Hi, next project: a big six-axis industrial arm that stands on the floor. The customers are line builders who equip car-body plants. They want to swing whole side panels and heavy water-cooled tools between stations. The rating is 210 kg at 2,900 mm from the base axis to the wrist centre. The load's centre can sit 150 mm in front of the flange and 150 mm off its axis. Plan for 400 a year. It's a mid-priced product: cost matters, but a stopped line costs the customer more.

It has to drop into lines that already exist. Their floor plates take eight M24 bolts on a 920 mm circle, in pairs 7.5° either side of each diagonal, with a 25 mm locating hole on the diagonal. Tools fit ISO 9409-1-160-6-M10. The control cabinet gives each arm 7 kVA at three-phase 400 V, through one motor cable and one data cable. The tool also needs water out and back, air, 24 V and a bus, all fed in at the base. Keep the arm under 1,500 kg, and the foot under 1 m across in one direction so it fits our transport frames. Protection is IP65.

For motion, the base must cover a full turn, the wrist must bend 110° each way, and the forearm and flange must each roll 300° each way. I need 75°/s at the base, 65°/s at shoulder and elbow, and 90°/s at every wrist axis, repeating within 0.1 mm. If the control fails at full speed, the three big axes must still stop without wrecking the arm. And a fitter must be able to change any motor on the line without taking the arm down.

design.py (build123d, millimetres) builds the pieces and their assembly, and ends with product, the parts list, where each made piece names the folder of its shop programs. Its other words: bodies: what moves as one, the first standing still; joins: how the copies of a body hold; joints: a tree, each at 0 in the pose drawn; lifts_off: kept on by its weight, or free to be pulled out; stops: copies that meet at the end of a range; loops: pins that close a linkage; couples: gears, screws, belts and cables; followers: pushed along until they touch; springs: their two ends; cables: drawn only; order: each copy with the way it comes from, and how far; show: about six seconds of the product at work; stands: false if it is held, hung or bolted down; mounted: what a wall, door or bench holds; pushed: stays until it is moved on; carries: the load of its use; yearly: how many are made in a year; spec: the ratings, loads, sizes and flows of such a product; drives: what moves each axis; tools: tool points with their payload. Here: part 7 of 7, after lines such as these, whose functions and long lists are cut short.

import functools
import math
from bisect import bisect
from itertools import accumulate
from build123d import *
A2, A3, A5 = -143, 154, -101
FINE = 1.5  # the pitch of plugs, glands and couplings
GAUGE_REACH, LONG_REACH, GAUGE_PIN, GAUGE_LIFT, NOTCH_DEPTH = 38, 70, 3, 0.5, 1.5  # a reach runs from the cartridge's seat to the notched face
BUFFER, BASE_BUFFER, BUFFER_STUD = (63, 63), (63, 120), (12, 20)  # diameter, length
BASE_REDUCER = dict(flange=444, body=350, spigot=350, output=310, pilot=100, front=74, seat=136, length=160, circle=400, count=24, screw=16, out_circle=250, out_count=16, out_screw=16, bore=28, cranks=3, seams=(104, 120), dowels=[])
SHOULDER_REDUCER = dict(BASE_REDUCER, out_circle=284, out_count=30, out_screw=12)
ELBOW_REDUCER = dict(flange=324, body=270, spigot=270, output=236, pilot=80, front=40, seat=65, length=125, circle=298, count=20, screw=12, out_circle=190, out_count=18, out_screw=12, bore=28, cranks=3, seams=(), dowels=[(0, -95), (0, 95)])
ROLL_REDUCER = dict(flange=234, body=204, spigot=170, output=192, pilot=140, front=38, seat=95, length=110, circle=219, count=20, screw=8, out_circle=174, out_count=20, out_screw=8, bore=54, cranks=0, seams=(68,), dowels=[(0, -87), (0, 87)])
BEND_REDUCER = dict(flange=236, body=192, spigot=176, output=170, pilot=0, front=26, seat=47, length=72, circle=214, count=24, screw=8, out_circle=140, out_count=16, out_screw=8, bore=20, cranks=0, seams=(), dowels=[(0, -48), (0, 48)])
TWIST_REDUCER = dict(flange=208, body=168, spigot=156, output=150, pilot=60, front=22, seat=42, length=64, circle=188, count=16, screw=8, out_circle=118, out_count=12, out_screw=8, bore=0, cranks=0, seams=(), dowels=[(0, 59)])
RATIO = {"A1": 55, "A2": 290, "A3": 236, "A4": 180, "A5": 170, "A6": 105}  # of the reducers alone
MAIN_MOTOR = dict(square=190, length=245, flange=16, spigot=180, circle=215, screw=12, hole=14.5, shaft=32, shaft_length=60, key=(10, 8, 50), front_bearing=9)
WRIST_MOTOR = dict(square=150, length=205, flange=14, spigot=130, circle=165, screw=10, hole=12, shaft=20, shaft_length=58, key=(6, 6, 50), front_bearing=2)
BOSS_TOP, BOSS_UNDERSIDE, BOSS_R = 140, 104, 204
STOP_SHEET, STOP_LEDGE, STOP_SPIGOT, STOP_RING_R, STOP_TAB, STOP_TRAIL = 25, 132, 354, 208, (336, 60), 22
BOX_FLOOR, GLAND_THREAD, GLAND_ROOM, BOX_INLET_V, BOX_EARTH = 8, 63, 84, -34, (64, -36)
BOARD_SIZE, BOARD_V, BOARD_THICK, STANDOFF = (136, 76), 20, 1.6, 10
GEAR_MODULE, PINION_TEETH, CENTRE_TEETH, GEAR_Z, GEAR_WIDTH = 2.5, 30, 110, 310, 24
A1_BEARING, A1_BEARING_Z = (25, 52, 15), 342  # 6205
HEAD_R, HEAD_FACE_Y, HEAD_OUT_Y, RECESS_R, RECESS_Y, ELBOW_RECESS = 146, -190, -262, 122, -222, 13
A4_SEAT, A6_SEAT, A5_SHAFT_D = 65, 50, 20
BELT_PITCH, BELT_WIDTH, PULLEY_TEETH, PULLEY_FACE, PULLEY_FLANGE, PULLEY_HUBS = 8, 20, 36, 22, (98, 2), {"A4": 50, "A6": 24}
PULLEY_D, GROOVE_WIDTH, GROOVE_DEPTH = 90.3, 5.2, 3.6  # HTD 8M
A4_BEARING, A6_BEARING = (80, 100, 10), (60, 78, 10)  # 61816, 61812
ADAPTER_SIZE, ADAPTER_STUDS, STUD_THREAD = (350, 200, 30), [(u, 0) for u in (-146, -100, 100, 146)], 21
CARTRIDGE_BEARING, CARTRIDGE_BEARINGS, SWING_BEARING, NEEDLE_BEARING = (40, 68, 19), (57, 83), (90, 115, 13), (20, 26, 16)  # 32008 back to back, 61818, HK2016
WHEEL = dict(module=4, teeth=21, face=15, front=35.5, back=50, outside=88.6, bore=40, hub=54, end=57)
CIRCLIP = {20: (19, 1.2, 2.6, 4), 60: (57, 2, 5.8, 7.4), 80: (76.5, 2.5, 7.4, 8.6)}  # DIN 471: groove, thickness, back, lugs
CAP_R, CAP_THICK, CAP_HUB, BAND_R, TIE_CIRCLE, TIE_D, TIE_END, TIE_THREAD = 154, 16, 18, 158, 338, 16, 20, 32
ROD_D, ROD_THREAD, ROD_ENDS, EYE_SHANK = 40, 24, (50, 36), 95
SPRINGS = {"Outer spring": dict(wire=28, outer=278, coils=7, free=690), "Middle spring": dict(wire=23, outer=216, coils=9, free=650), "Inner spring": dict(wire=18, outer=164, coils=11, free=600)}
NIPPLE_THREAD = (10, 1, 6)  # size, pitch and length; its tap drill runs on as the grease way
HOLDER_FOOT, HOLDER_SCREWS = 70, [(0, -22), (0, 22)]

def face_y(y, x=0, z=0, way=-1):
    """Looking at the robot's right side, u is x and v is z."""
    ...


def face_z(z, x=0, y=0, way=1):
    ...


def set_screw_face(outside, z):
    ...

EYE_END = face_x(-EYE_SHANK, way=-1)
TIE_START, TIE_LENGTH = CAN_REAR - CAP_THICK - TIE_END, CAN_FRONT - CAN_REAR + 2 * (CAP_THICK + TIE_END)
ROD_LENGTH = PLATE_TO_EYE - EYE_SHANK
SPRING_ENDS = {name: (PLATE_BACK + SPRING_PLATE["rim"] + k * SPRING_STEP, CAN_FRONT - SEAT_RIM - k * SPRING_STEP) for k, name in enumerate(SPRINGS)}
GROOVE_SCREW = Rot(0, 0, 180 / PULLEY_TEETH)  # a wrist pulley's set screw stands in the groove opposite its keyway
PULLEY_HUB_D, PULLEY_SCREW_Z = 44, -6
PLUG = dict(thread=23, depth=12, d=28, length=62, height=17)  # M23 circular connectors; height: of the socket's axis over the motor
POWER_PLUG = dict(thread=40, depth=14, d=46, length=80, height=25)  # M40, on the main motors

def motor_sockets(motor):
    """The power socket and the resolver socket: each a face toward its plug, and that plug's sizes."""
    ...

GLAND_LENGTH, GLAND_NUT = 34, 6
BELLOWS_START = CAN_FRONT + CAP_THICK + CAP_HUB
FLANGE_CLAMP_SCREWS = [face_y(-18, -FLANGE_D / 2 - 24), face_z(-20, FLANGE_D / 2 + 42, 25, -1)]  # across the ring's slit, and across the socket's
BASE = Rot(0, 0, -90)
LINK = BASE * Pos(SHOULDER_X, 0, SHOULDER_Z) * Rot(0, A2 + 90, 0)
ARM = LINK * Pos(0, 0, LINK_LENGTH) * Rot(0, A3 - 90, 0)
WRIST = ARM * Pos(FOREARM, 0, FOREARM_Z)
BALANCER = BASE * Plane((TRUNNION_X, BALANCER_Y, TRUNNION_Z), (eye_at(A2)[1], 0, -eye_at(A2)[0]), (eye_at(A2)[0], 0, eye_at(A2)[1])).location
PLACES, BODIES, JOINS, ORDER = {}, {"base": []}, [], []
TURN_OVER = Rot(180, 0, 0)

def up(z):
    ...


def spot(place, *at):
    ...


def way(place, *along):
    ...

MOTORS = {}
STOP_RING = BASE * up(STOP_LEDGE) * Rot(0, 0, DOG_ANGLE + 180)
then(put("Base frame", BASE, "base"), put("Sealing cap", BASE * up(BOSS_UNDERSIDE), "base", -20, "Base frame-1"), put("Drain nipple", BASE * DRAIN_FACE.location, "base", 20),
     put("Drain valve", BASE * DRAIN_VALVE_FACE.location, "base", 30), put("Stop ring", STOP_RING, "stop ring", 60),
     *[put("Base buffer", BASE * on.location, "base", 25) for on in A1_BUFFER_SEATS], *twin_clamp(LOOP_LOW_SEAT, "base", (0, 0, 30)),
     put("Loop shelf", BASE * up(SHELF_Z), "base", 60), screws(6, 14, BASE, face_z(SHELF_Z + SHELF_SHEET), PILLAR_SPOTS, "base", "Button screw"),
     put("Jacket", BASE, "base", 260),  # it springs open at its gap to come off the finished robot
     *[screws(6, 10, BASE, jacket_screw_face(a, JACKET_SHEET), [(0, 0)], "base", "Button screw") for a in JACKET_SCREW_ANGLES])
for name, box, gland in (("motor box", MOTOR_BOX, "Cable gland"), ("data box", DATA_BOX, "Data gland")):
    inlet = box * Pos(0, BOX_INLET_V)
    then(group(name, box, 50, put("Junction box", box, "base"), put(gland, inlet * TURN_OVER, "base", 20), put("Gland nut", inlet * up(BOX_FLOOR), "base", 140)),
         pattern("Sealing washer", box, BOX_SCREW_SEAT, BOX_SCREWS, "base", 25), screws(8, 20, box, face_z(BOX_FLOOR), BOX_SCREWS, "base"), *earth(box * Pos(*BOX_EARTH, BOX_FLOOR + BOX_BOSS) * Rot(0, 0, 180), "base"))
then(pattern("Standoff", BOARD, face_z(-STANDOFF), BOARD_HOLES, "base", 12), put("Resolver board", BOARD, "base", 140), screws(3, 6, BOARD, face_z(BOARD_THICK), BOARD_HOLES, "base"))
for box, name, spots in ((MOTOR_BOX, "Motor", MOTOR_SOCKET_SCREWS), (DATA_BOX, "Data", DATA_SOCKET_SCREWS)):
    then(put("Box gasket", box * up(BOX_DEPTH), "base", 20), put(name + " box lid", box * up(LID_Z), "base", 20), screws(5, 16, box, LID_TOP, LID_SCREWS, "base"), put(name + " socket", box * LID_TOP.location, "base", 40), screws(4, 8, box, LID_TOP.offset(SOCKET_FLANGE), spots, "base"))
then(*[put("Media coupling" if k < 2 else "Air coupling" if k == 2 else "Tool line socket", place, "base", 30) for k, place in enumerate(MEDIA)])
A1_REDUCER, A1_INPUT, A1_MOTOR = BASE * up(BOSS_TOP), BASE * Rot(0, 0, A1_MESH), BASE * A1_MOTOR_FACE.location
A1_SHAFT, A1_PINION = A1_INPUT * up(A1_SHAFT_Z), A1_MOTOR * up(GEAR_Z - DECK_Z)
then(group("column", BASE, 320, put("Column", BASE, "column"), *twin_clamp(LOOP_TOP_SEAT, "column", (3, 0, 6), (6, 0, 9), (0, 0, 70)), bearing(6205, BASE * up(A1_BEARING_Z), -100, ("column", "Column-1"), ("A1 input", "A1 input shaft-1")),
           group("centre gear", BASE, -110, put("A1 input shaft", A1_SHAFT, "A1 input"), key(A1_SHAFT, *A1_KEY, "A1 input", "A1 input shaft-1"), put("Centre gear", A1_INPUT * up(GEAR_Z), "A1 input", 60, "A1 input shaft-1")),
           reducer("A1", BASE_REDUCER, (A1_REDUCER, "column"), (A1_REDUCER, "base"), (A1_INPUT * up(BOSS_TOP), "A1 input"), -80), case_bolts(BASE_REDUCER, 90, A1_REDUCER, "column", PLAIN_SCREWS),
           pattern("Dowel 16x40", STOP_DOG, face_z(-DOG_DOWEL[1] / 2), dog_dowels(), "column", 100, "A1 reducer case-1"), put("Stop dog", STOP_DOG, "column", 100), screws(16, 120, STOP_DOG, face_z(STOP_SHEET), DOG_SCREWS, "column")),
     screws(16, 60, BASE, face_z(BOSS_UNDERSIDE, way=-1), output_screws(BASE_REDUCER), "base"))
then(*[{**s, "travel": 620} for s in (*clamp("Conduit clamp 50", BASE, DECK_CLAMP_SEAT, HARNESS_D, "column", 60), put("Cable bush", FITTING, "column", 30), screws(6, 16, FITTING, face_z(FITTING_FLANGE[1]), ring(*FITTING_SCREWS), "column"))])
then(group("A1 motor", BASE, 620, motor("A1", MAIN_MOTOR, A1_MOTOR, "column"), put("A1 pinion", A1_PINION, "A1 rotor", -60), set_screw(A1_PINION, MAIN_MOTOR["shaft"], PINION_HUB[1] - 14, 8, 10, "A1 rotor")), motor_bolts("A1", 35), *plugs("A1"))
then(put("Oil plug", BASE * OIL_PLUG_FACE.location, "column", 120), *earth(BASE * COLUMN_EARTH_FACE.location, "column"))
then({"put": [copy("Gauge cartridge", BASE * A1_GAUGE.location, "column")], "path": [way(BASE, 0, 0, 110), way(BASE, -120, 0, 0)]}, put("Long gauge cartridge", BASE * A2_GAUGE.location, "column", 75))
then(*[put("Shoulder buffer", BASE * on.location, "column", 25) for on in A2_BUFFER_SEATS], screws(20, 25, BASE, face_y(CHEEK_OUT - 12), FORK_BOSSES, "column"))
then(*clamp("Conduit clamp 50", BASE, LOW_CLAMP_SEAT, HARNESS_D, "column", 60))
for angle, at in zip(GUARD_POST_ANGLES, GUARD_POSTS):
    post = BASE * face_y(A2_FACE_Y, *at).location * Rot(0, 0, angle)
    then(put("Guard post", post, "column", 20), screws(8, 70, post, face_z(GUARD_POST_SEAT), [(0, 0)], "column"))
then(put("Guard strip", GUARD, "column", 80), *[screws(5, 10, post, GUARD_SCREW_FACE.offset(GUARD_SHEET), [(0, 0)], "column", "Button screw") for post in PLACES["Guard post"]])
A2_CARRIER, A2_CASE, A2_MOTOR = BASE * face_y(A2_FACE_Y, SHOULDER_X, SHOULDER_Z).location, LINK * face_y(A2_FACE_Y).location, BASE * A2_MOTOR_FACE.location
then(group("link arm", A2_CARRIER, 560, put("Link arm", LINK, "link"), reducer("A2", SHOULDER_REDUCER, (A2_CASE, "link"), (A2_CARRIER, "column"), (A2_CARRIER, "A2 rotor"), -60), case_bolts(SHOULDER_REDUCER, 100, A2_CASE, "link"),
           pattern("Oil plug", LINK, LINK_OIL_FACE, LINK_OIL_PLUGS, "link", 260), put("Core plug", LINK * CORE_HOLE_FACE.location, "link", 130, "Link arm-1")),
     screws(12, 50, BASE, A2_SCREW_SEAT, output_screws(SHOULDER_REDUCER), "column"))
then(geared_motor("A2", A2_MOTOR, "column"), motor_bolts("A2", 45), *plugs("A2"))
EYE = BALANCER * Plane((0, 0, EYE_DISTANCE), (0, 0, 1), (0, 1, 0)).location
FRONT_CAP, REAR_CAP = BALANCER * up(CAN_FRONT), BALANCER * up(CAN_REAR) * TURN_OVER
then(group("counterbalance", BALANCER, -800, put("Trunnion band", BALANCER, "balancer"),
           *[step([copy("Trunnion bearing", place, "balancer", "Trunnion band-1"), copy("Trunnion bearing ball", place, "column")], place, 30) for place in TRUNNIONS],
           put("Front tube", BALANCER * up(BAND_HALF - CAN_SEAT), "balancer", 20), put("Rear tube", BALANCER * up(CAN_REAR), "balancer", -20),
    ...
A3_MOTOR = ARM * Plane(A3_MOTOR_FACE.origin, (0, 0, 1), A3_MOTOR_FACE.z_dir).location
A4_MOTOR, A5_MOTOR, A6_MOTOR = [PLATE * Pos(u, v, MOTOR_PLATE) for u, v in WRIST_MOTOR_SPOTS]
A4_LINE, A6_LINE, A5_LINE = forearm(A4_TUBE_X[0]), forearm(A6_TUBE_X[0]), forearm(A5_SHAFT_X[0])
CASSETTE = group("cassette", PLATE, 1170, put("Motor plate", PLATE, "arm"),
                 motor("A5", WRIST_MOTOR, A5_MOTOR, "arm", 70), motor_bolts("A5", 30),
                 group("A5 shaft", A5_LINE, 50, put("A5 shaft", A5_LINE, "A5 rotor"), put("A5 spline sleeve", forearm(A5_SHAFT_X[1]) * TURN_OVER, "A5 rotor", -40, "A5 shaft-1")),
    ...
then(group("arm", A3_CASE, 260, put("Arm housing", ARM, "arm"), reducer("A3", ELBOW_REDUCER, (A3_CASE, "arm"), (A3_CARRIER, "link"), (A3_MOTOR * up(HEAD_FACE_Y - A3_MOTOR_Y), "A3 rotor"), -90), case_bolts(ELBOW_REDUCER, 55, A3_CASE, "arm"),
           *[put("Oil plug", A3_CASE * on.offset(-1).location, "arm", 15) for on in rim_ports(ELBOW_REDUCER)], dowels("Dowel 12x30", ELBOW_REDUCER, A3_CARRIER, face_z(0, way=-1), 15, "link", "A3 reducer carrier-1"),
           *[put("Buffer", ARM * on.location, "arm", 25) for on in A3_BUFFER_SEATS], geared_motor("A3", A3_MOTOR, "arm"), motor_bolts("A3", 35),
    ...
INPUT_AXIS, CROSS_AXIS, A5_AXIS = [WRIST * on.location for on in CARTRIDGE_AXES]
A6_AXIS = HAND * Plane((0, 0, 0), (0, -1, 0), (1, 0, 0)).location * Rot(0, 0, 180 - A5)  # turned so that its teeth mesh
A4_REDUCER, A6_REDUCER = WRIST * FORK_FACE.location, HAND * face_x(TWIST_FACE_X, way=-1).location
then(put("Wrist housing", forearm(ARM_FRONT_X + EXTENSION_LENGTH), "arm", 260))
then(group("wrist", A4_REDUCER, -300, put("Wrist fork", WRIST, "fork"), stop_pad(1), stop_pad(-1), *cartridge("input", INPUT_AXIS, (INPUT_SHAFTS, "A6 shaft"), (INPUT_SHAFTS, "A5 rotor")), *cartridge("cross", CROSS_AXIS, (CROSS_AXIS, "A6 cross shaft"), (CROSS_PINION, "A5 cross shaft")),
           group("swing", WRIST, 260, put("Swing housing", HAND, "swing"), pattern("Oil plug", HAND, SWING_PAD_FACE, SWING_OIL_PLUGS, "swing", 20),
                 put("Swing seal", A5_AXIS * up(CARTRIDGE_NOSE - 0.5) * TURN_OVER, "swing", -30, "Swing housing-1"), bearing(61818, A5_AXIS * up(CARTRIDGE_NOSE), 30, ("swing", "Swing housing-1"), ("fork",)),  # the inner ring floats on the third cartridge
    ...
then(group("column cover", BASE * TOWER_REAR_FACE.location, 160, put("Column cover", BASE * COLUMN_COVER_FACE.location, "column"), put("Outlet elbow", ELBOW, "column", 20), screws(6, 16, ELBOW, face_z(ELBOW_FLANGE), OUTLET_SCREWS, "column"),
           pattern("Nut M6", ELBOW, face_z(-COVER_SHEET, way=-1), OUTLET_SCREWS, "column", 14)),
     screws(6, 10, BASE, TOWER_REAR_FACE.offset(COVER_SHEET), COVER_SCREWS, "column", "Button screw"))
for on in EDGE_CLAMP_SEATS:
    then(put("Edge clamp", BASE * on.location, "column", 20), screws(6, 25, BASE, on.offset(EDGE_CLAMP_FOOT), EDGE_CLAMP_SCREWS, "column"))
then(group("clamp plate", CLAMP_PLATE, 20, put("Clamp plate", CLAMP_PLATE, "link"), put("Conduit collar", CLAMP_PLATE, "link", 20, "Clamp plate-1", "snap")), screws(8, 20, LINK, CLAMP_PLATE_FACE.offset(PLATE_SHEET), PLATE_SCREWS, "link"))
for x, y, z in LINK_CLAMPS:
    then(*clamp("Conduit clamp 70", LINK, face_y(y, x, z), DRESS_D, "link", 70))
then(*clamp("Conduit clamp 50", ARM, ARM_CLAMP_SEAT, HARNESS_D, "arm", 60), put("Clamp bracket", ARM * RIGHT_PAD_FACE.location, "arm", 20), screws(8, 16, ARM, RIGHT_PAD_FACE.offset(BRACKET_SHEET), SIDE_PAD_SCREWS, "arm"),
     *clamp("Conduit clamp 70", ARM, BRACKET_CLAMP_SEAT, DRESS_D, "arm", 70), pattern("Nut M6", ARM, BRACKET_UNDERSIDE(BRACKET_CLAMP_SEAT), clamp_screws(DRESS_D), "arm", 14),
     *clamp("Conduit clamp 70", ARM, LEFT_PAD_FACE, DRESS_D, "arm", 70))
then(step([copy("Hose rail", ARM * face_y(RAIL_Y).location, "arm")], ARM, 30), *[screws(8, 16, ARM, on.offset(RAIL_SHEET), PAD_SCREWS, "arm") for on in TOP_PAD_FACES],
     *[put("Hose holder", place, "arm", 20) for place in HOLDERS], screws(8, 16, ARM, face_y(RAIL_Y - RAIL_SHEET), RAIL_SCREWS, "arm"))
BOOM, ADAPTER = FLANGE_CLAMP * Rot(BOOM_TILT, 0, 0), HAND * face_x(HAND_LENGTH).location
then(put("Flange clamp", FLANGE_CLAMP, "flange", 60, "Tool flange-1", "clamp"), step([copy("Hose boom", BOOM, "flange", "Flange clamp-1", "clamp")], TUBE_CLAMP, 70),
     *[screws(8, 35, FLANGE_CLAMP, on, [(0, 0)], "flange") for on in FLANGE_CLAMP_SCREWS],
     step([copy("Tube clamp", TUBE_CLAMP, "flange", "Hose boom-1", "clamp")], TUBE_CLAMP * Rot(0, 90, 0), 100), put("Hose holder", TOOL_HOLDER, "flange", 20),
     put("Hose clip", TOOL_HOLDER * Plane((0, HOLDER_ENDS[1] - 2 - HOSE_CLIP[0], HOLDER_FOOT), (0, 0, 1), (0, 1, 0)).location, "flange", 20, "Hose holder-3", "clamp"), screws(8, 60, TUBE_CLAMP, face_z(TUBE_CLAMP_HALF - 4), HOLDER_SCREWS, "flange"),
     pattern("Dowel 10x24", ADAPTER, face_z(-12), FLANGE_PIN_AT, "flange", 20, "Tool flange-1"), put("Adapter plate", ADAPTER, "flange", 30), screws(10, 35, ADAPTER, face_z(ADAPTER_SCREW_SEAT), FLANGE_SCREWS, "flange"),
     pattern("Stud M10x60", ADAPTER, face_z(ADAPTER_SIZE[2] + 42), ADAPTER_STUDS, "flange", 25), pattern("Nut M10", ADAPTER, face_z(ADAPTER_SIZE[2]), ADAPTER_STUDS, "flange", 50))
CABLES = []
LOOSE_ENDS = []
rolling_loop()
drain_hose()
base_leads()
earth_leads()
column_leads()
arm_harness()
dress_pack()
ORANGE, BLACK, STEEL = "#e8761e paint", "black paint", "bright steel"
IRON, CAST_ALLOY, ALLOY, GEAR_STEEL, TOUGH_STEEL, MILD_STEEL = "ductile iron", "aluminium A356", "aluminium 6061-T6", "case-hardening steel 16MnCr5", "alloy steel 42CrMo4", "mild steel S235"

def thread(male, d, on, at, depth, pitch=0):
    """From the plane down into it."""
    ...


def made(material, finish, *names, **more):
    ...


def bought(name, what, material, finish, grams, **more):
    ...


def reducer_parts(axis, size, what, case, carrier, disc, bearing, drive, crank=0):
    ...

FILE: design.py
def motor_parts(kind, size, what, housing, stator, rotor, brake):
    sockets = [thread(True, plug["thread"], on.offset(plug["depth"]), (0, 0), plug["depth"], 1) for on, plug in motor_sockets(size)]
    parts = {**bought("housing", what, "aluminium", BLACK, housing, threads=sockets), **bought("stator", what, "electrical steel and copper", "copper", stator), **bought("rotor", what, "steel", STEEL, rotor),
             **bought("brake", what, "steel", "dark grey steel", brake), **bought("resolver", what, "steel", STEEL, 200), **bought("bearing", what, "bearing steel", STEEL, 200)}
    if size is MAIN_MOTOR:
        parts.update({**bought("shaft seal", what, "rubber FKM", "black rubber", 16), **bought("face ring", what, "rubber NBR", "black rubber", 3)})
    return {f"{kind} motor {part}": entry for part, entry in parts.items()}


def bearing_parts(number, size, grams):
    what = (f"tapered roller bearing {number}" if number == 32008 else f"deep groove ball bearing {number}-2RS") + f", {size[0]} x {size[1]} x {size[2]}"
    outer = (1 if number == 32008 else 2) * grams // 3  # tapered rollers stay with their inner ring
    return {**bought(f"Bearing {number} outer ring", what, "bearing steel", STEEL, outer), **bought(f"Bearing {number} inner ring", what, "bearing steel", STEEL, grams - outer)}


def motor_pulley(axis, grams):
    return bought(axis + " motor pulley", f"timing pulley HTD 8M, 36 teeth, 20 mm belt, one flange, hub {PULLEY_HUBS[axis]} long, bore 20, keyway", "steel", "blackened steel", grams,
                  threads=[thread(False, 6, set_screw_face(PULLEY_HUB_D, PULLEY_SCREW_Z), (0, 0), (PULLEY_HUB_D - WRIST_MOTOR["shaft"]) / 2)])


def wrist_pulley_part(name, bore, grams):
    hole = Plane(GROOVE_SCREW * set_screw_face(PULLEY_D - 2 * GROOVE_DEPTH, PULLEY_FACE / 2).location)
    return bought(name, f"timing pulley HTD 8M, 36 teeth, 20 mm belt, no flanges, bore {bore}, keyway and M5 set screw hole", "steel", "blackened steel", grams, threads=[thread(False, 5, hole, (0, 0), (PULLEY_D - bore) / 2 - GROOVE_DEPTH)])


def circlip(name, d, grams):
    return bought(name, f"shaft circlip DIN 471 {d} x {CIRCLIP[d][1]}, groove {CIRCLIP[d][0]} x {CIRCLIP[d][1] + 0.1:g}", "spring steel", "blackened steel", grams, flexible=True)


def plug_part(name, what, size, grams):
    return bought(name, what, "zinc", "nickel", grams, threads=[thread(False, size["thread"], face_z(0, way=-1), (0, 0), size["depth"] + 1, 1)])


def male(d, length, pitch=0):
    return {"threads": [thread(True, d, Plane.XY, (0, 0), length, pitch)]}


STANDARDS = {"Screw": "ISO4762", "Button screw": "ISO7380", "Set screw": "ISO4026", "Stud": "ROD", "Nut": "ISO4032", "Lock nut": "ISO7040", "Dowel": "ISO2338"}
PAINTED_OVER = ("Screw M16x90", "Screw M16x100", "Screw M12x50", "Screw M12x55", "Screw M8x35", "Screw M8x40", "Screw M8x130")


def standard_parts():
    parts = {}
    for name in PLACES:
        kind, _, size = name.rpartition(" ")
        if kind in STANDARDS:
            parts[name] = {"bought": f"{STANDARDS[kind]} {size}", "finish": ORANGE if name in PAINTED_OVER else "zinc steel"}
        if kind == "Flange screw":
            d, length = map(int, size[1:].split("x"))
            parts.update(bought(name, f"socket head screw with flange {size}, class 10.9", "steel 10.9", ORANGE, round(0.0062 * d * d * (length + 2.2 * d)), **male(d, length)))
        if kind == "Key":
            parts.update(bought(name, f"parallel key DIN6885 A {size.replace('x', ' x ')}, steel C45", "steel C45", STEEL, round(math.prod(map(int, size.split("x"))) * 0.0073, 1)))
    return parts


def hinge(name, on, moves, place, span=None):
    return {"name": name, "type": "hinge", "on": on, "moves": moves, "at": spot(place), "axis": way(place), **({"range": span} if span else {})}


def shaft_hinge(name, on, place):
    return hinge(name, on, name, place)


def reduction(follows, axis, fixed):
    return {"follows": follows, "drive": axis, "ratio": -RATIO[axis], "between": [f"{axis} reducer input-1", f"{axis} reducer {fixed}-1"], "unit": True}


def drive(axis, rated, peak, speed, **more):
    return {"joint": axis, "by": [MOTORS[axis]["stator"], MOTORS[axis]["rotor"]], "rated": rated, "peak": peak, "speed": speed, "brake": True, **more}


ACROSS = face_y(0, way=1).location
SPHERICAL_BEARING = "spherical plain bearing GE30-UK-2RS, PTFE-lined and sealed, 30 x 47 x 22"
product = {
    "name": "Six-axis industrial arm, 210 kg at 2,900 mm",
    "yearly": 400,
    "pieces": {
        **made(IRON, ORANGE, "Base frame", "Column"),
        **made(CAST_ALLOY, ORANGE, "Link arm", "Arm housing", "Extension", "Wrist fork", "Swing housing", "Belt cover"),
        **made(CAST_ALLOY, BLACK, "Junction box"),
        **made(IRON, BLACK, "End cap", "Trunnion band", "Stop dog"),
        **made(IRON, BLACK, "Rod eye", threads=[thread(False, ROD_THREAD, EYE_END, (0, 0), ROD_ENDS[1] + 3)]),
        **made(ALLOY, ORANGE, "Wrist housing", "Motor plate", "A5 flange"),
        **made(ALLOY, "aluminium", "Adapter plate", threads=[thread(False, 10, face_z(ADAPTER_SIZE[2]), at, STUD_THREAD) for at in ADAPTER_STUDS]),
        **made("aluminium 6061-T4", "aluminium", "Hose boom"),
        **made(ALLOY, BLACK, "Guard post", "Gauge holder"),
        **made(ALLOY, "aluminium", "Spring plate", "Spring seat", "Bridge post"),
        **made("structural steel S355", "zinc steel", "Bearing bridge"),
        **made(GEAR_STEEL, STEEL, "A1 pinion", "Hollow shaft", "Input hollow shaft", "Pinion shaft", "Input pinion shaft", "Through shaft"),
        **made(TOUGH_STEEL, STEEL, "Centre gear", "A1 input shaft", "A2 input shaft", "A3 input shaft", "A5 spline sleeve", "A6 spline sleeve", "Preload spacer"),
        **made("steel DC01", STEEL, "Cartridge shim"),
        **made(TOUGH_STEEL, "blackened steel", "Tool flange"),
        **made(GEAR_STEEL, "blackened steel", "Eye pin", "Outer pin", "Inner pin"),
        **made(TOUGH_STEEL, "chrome", "Spring rod", threads=[thread(True, ROD_THREAD, face_z(ROD_LENGTH + ROD_ENDS[1]), (0, 0), ROD_ENDS[1] - 6), thread(True, ROD_THREAD, face_z(-6), (0, 0), ROD_ENDS[0] - 6)]),
        **made("steel C45", "blackened steel", "Main sleeve", "A4 pulley", "A6 pulley", "Cartridge"),
        **made("steel C45", "blackened steel", "Tie rod", threads=[thread(True, TIE_D, on, (0, 0), TIE_THREAD) for on in (face_z(0, way=-1), face_z(TIE_LENGTH))]),
        **made("structural steel S355", STEEL, "A4 tube", "A6 tube", "A5 shaft"),
        **made("wear steel 450 HB", "blackened steel", "Stop ring"),
        **made("structural steel S355", BLACK, "Front tube", "Rear tube"),
        **made("rubber EPDM", "black rubber", "Box gasket"),
        **made("spring steel", BLACK, *SPRINGS),
        **made(MILD_STEEL, BLACK, "Jacket", "Guard strip", "Motor box lid", "Data box lid", "Clamp plate", "Clamp bracket"),
        **made(MILD_STEEL, "grey paint", "Column cover"),
        **made(MILD_STEEL, "dark grey paint", "A5 cover"),
        **made(MILD_STEEL, "zinc steel", "Hose rail", "Loop shelf", "A4 retainer", "A6 retainer"),
        **made("FR4", "green", "Resolver board"),
        **reducer_parts("A1", BASE_REDUCER, "7,000 N m, turntable type for 24,500 N m of tilting moment, splined input, two reamed 16 holes", 36000, 35000, 8000, 2800, 400, 2600),
        **reducer_parts("A2", SHOULDER_REDUCER, "7,000 N m, with a mastering notch", 36000, 35000, 8000, 2800, 400, 2600),
        **reducer_parts("A3", ELBOW_REDUCER, "5,000 N m, sealed, with a mastering notch", 13000, 18000, 3800, 1400, 350, 1400),
        **reducer_parts("A4", ROLL_REDUCER, "hollow, 1,600 N m, sealed", 10000, 5500, 1700, 600, 1800),
        **reducer_parts("A5", BEND_REDUCER, "1,400 N m, with a mastering notch", 5000, 5000, 1100, 300, 600),
        **reducer_parts("A6", TWIST_REDUCER, "900 N m, with a mastering notch", 4500, 3800, 700, 200, 1400),
        **motor_parts("Main", MAIN_MOTOR, "servo motor 400 V 4.9 kW 3300 rpm, 27 N m at standstill, 70 N m peak, oil-tight flange and shaft seal, with 24 V holding brake, resolver and thermistor", 6500, 11000, 6500, 2200),
        **motor_parts("Wrist", WRIST_MOTOR, "servo motor 400 V 2.5 kW 3000 rpm, 11 N m at standstill, 28 N m peak, with 24 V holding brake, resolver and thermistor", 3800, 4600, 3000, 1100),
        **bearing_parts(6205, A1_BEARING, 130), **bearing_parts(61816, A4_BEARING, 150), **bearing_parts(61812, A6_BEARING, 105), **bearing_parts(32008, CARTRIDGE_BEARING, 270), **bearing_parts(61818, SWING_BEARING, 282),
        **bought("Needle bearing", "drawn cup needle bearing HK2016-2RS, sealed, 20 x 26 x 16", "bearing steel", STEEL, 19),
        **bought("Thrust washer", "thrust washer 20 x 35, bronze with PTFE, picked from 1.6 to 2.2 thick", "bronze", "bronze", 10),
        **bought("Bush", "wrapped composite bush 40 x 44 x 20", "steel, bronze and PTFE", "tin-plated steel", 40),
        **bought("Eye bearing", "needle roller bearing NK40/20, 40 x 50 x 20", "bearing steel", STEEL, 78),
        **bought("Eye seal", "sealing ring for needle bearings, 40 x 50 x 4, nbr", "rubber NBR", "black rubber", 6),
        **bought("Trunnion bearing", SPHERICAL_BEARING, "bearing steel", STEEL, 95), **bought("Trunnion bearing ball", SPHERICAL_BEARING, "bearing steel", "chrome", 65),
        **bought("Grease nipple", "flush grease nipple DIN 3405 A M10 x 1", "steel", "zinc steel", 5, **male(NIPPLE_THREAD[0], NIPPLE_THREAD[2], NIPPLE_THREAD[1])),
        **bought("Shaft seal", "rotary shaft seal 40 x 68 x 7, type A, nbr", "rubber", "black rubber", 35),
        **bought("Inner seal", "rotary shaft seal 20 x 26 x 4, for needle bearings, fkm, 0.5 bar", "rubber FKM", "black rubber", 2),
        **bought("Swing seal", "rotary shaft seal 90 x 110 x 8, type A, nbr", "rubber", "black rubber", 45),
        **bought("Wheel shim", "shim ring DIN 988 40 x 50, picked from 0.2 to 0.8 thick", "steel", STEEL, 3),
        **circlip("Circlip 20", 20, 1.3), **circlip("Circlip 60", 60, 13), **circlip("Circlip 80", 80, 27),
        **bought("Mitre wheel", "mitre gear, module 4, 21 teeth, hardened and ground, bore 40 with keyway", "case-hardened steel", STEEL, 440),
        **bought("Mitre pinion", "mitre gear, module 2.5, 18 teeth, hardened and ground, bore 16 with keyway", "case-hardened steel", STEEL, 100),
        **motor_pulley("A4", 1540), **motor_pulley("A6", 1290), **bought("Pulley flange", "flange ring for a timing pulley, 98 x 83 x 1", "steel", "zinc steel", 17),
        **wrist_pulley_part("Outer pulley", A5_SHAFT_D, 980), **wrist_pulley_part("Inner pulley", WHEEL["bore"], 840),
        **bought("Tension roller", "eccentric toothed tension roller HTD 8M, 22 teeth, 20 mm belt, with flanges, on a sealed ball bearing, for an M8 screw", "steel", STEEL, 330),
        **bought("Guide ring", "guide strip 4 x 1.55, PTFE with bronze, cut to 880", "PTFE", "bronze", 16, flexible=True),
        "O-ring": {"bought": "ORING 85x3", "material": "rubber NBR", "finish": "black rubber"},
        **bought("Arm belt", "timing belt round-tooth 8 mm, 20 wide, endless, 608 long, 76 teeth", "rubber", "black rubber", 58, flexible=True),
        **bought("Wrist belt", "timing belt round-tooth 8 mm, 20 wide, endless, 688 long, 86 teeth", "rubber", "black rubber", 66, flexible=True),
        **bought("Bellows", "rod bellows 42 x 94, 50 to 280 long", "rubber", "black rubber", 90),
        **bought("Buffer", "one-shot crush buffer 63 x 63 with a steel cap and an M12 stud, 60 kN over 40 mm, 2.4 kJ", "steel and aluminium", BLACK, 420, **male(*BUFFER_STUD)),
        **bought("Shoulder buffer", "one-shot crush buffer 63 x 63 with a steel tube and cap and an M12 stud, 105 kN over 40 mm, 4.2 kJ", "steel", BLACK, 560, **male(*BUFFER_STUD)),
        **bought("Base buffer", "one-shot crush buffer 63 x 120 with a steel tube and cap and an M12 stud, 115 kN over 80 mm, 9.2 kJ", "steel", BLACK, 780, **male(*BUFFER_STUD)),
        **bought("Stop pad", "self-adhesive buffer pad 30 x 40 x 2, 95 Shore A", "TPU", "black plastic", 3),
        **bought("Gauge cartridge", f"zeroing gauge cartridge M8 with cap, sealed, pin {GAUGE_REACH}", "steel", "zinc steel", 23, **male(8, 10)),
        **bought("Long gauge cartridge", f"zeroing gauge cartridge M8 with cap, sealed, pin {LONG_REACH}", "steel", "zinc steel", 25, **male(8, 10)),
        **bought("Oil plug", "taper screw plug DIN906 M16x1.5, steel, hexagon socket 8", "steel", "zinc steel", 12, threads=[thread(True, 16, Plane.XY, (0, 0), 10, FINE)]),
        **bought("Sealing cap", "gearbox sealing cap 50 x 7, nbr on steel", "rubber NBR", "black rubber", 18),

        **bought("Cable gland", "brass cable gland M63 x 1.5 with a multiple insert, 3 x 15, 3 x 12 and 1 x 5 mm, IP68", "brass", "nickel", 520, **male(GLAND_THREAD, BOX_FLOOR + GLAND_NUT + 1, FINE)),
        **bought("Data gland", "brass cable gland M63 x 1.5 with a multiple insert, 6 x 8 mm, IP68", "brass", "nickel", 540, **male(GLAND_THREAD, BOX_FLOOR + GLAND_NUT + 1, FINE)),
        **bought("Earth lock washer", "serrated lock washer DIN 6798 A 6.4, for an earth screw", "spring steel", "zinc steel", 0.4),
        **bought("Hose clip", "worm-drive hose clip DIN 3017, 70 to 90, band 12", "stainless steel", STEEL, 38),
        **bought("Sealing washer", "bonded sealing washer M8, 16 x 1.5, steel with an nbr lip", "steel", "zinc steel", 2),
        **bought("Gland nut", "brass lock nut M63 x 1.5 for a cable gland", "brass", "nickel", 55, threads=[thread(False, GLAND_THREAD, face_z(GLAND_NUT), (0, 0), GLAND_NUT, FINE)]),
        **bought("Cable bush", "flanged cable bush for an 88 hole", "PA6", "black plastic", 45),
        **bought("Drain nipple", "hose nipple M16 x 1.5 taper, for a 12 hose, with its clip", "brass", "brass", 30, **male(16, 10, FINE)),
        **bought("Drain valve", "self-closing oil drain valve M16 x 1.5 taper, with a tail and clip for a 12 hose", "brass", "brass", 55, **male(16, 10, FINE)),
        **bought("Conduit collar", "grommet for a 50 conduit in a 58 hole", "rubber EPDM", "black rubber", 45),
        **bought("Ring terminal", "bare ring terminal 6 mm2, M6", "copper, tinned", "tin", 2),
        **bought("Breather cap", "vented cap plug for a 44 hole", "rubber EPDM", "black rubber", 11), **bought("Access plug", "cap plug for a 76 hole", "rubber EPDM", "black rubber", 26),
        **bought("Core plug", "cap plug for a 36 hole", "rubber EPDM", "black rubber", 8),
        **bought("Wear ring", "wear protector for a 70 conduit", "PA6", "black plastic", 100), **bought("Marker ring", "wear protector for a 70 conduit, orange", "PA6", "#e8761e plastic", 100),
        **bought("Line plug", "M23 cable plug for the tool's bus", "zinc", "nickel", 110), **bought("Tool plug", "hooded plug with lever for the tool's 24 V", "aluminium", "grey paint", 190),
        **plug_part("Motor plug", "M23 circular plug, 630 V 30 A", PLUG, 110), **plug_part("Main power plug", "M40 circular plug, 630 V 70 A", POWER_PLUG, 380),
        **bought("Motor socket", "heavy-duty connector 24 B, bulkhead housing with motor and brake inserts, 690 V 40 A", "aluminium", "grey paint", 420),
        **bought("Data socket", "M23 flange socket, 17 poles", "zinc", "nickel", 70),
        **bought("Media coupling", "bulkhead coupling M24 x 1.5 for water, bore 13", "brass", "nickel", 180, **male(24, 20, FINE)),
        **bought("Air coupling", "bulkhead coupling M24 x 1.5 for air, bore 13, with an air fuse that shuts when a hose tears", "brass", "nickel", 250, **male(24, 20, FINE)),
        **bought("Tool line socket", "bulkhead socket M25 x 1.5 for the tool's 24 V or bus, IP67", "brass", "nickel", 120, **male(25, 20, FINE)),
        **bought("Standoff", "board pillar 10 long, with an M3 stud and an M3 hole", "brass", "brass", 2, threads=[thread(True, 3, Plane.XY, (0, 0), 6), thread(False, 3, face_z(STANDOFF), (0, 0), 7)]),
        **bought("Twin clamp", "twin conduit clamp 2 x 50", "PA6", "black plastic", 70),
        **bought("Conduit clamp 50", "conduit clamp 50", "PA6", "black plastic", 90), **bought("Conduit clamp 70", "conduit clamp 70", "PA6", "black plastic", 135),
        **bought("Edge clamp", "conduit clamp 70 with a side foot", "PA6", "black plastic", 130), **bought("Outlet elbow", "flanged conduit elbow 70", "PA6", "black plastic", 130),
        **bought("Hose holder", "ball-joint holder for a 70 conduit", "PA6", "black plastic", 520, threads=[thread(False, 8, face_z(0, way=-1), at, 18) for at in HOLDER_SCREWS]),
        **bought("Tube clamp", "split tube clamp 30", "aluminium", "aluminium", 270),
        **bought("Flange clamp", "axis 6 clamping ring 200 with a 30 tube socket", "aluminium", "aluminium", 580,
                 threads=[thread(False, 8, on.offset(-21), (0, 0), 15) for on in FLANGE_CLAMP_SCREWS]),
        **standard_parts(),
        **bought("Dowel 16x40", "hardened dowel pin ISO 8734 16 x 40", "bearing steel", STEEL, 63),  # the stop dog's
    },
    "bodies": BODIES,
    "joins": JOINS,
    "joints": [
        hinge("A1", "base", "column", BASE * up(BOSS_TOP) * TURN_OVER, [-185, 185]),
        hinge("A2", "column", "link", LINK * ACROSS, [-146 - A2, -A2]),
        hinge("A3", "link", "arm", ARM * ACROSS * up(HEAD_FACE_Y), [-119 - A3, 155 - A3]),
        hinge("A4", "arm", "fork", A4_REDUCER, [-350, 350]),
        hinge("A5", "fork", "swing", WRIST * ACROSS, [-122 - A5, 122 - A5]),
        hinge("A6", "swing", "flange", A6_REDUCER, [-350, 350]),
        {**hinge("A1 stop", "base", "stop ring", STOP_RING * TURN_OVER, [-STOP_TRAIL, STOP_TRAIL]), "lifts_off": True},
        hinge("balancer swing", "column", "balancer", BALANCER * ACROSS),
        {"name": "rod stroke", "type": "slide", "on": "balancer", "moves": "rod", "at": spot(FRONT_CAP), "axis": way(BALANCER), "range": [-70, 165]},
        shaft_hinge("A1 input", "column", A1_SHAFT * TURN_OVER), shaft_hinge("A1 rotor", "column", A1_MOTOR * TURN_OVER), shaft_hinge("A2 rotor", "column", A2_MOTOR), shaft_hinge("A3 rotor", "arm", A3_MOTOR),
        shaft_hinge("A4 shaft", "arm", A4_LINE * TURN_OVER), shaft_hinge("A4 rotor", "arm", A4_MOTOR),
        shaft_hinge("A5 input", "fork", A5_AXIS), shaft_hinge("A5 cross shaft", "fork", CROSS_AXIS), shaft_hinge("A5 rotor", "fork", INPUT_AXIS),
        shaft_hinge("A6 input", "swing", A6_AXIS), shaft_hinge("A6 idler", "swing", A5_AXIS), shaft_hinge("A6 cross shaft", "fork", CROSS_AXIS), shaft_hinge("A6 shaft", "fork", INPUT_AXIS), shaft_hinge("A6 rotor", "arm", A6_MOTOR),
        *LOOSE_ENDS,
    ],
    "loops": [{"between": ["rod", "link"], "at": spot(EYE), "axis": way(EYE)}],
    "followers": [{"joint": "A1 stop", "between": ["Stop ring-1", "Stop dog-1"], "pushed": True}],
    "stops": [{"joint": "A1 stop", "at": -side * STOP_TRAIL, "between": ["Stop ring-1", f"Base buffer-{k}"]} for k, side in ((1, 1), (2, -1))],
    "springs": [{"copy": name + "-1", "from": ["rod", spot(BALANCER, 0, 0, rear)], "to": ["balancer", spot(BALANCER, 0, 0, front)]} for name, (rear, front) in SPRING_ENDS.items()]
    + [{"copy": "Bellows-1", "from": ["balancer", spot(BALANCER, 0, 0, BELLOWS_START)], "to": ["rod", spot(EYE, -EYE_SHANK, 0, 0)]}],
    "couples": [
        reduction("A1 input", "A1", "case"), {"follows": "A1 rotor", "drive": "A1 input", "ratio": -CENTRE_TEETH / PINION_TEETH, "between": ["A1 pinion-1", "Centre gear-1"]},
        reduction("A2 rotor", "A2", "case"), reduction("A3 rotor", "A3", "carrier"),
        reduction("A4 shaft", "A4", "carrier"), {"follows": "A4 rotor", "drive": "A4 shaft", "between": ["A4 motor pulley-1", "A4 pulley-1"], "belt": "Arm belt-2"},
        reduction("A5 input", "A5", "case"), {"follows": "A5 cross shaft", "drive": "A5 input", "between": ["Outer pulley-1", "Outer pulley-2"], "belt": "Wrist belt-2"},
        {"follows": "A5 rotor", "drive": "A5 cross shaft", "ratio": -1, "between": ["Mitre pinion-1", "Mitre pinion-2"]},
        reduction("A6 input", "A6", "carrier"), {"follows": "A6 idler", "drive": "A6 input", "ratio": -1, "between": ["Mitre wheel-4", "Mitre wheel-3"]},
        {"follows": "A6 cross shaft", "drive": "A6 idler", "between": ["Inner pulley-1", "Inner pulley-2"], "belt": "Wrist belt-1"},
        {"follows": "A6 shaft", "drive": "A6 cross shaft", "ratio": -1, "between": ["Mitre wheel-1", "Mitre wheel-2"]},
        {"follows": "A6 rotor", "drive": "A6 shaft", "between": ["A6 motor pulley-1", "A6 pulley-1"], "belt": "Arm belt-1"},
    ],
    # The motors' torque at standstill and at peak, through the gearing, at 85% on the main axes and 75 to 80% in the wrist; A3's is held to what its reducer bears.
    "drives": [drive("A1", 4600, 12000, 86), drive("A2", 6650, 17300, 68), drive("A3", 5000, 12500, 76), drive("A4", 1580, 4000, 100), drive("A5", 1400, 3500, 105, **{"with": "A4"}), drive("A6", 860, 2200, 170, **{"with": "A5"})],
    "tools": [{"on": "Tool flange-1", "at": spot(ADAPTER), "payload_kg": 210}],
    "carries": [{"on": ["Adapter plate-1"], "newtons": 2060}],
    # Electrics. The cabinet (400 V three-phase, 7 kVA, fused at 25 A) is left out. It holds the six drives, the brake outputs and the
    # two-channel stop circuit, whose contactors cut the drives' supply and the brakes' 24 V, so that the brakes close.
    #   Motor rail: 600 V link. Drives A1 to A3, 16 A and 40 A peak each; A4 to A6, 8 A and 20 A peak each.
    #     Motor socket > one screened lead for each motor, 4 mm2 for A1 to A3 (17 A among six leads) and 1.5 mm2 for A4 to A6 (10 A) > the loop's inner conduit
    #     > the A1 and A2 plugs, and the 50 conduit > the A3 to A6 plugs. Each lead carries U, V, W, earth and its brake's pair.
    #   Earth: a 6 mm2 lead in the harness, with a ring terminal in each box, on the column and on the link arm; the cabinet's bonding lead goes to the M12 point in the foot.
    #   Brake rail: 24 V, 6 A, from the cabinet's brake outputs: 1.1 A for each main brake, 0.8 A for each wrist brake; the same way.
    #   Sensor rail: 24 V, 0.5 A: data socket > resolver board, which excites and reads the six resolvers and the six thermistors
    #     > one screened lead to each motor, through the loop's outer conduit and the 50 conduit.
    #   Tool lines (air, water, 24 V 4 A, bus): a coupling each on the base > the loop > 70 conduit > over the forearm > tool hose. The arm has no fan.
    "cables": CABLES,
    "order": ORDER,
    "show": [{"move": {"A2": 55, "A3": -60, "A5": 100}, "seconds": 1.3}, {"move": {"A1": -70, "A2": 90, "A3": -85, "A4": 40, "A5": 165, "A6": 90}, "seconds": 1.3}, {"move": {"A2": 55, "A3": -75}, "seconds": 0.6},
             {"move": {"A1": 60, "A2": 75, "A3": -100, "A4": -90, "A5": 50, "A6": -120}, "seconds": 1.7}, {"move": {"A1": 0, "A2": 0, "A3": 0, "A4": 0, "A5": 0, "A6": 0}, "seconds": 1.6}],
    "stands": False,
    "mounted": ["Base frame-1"],
    "spec": {"grams": 1290000, "volts": 400, "watts": 7000, "ip": 65, "mates": [["Tool flange-1", "PCD 160"]]},
}
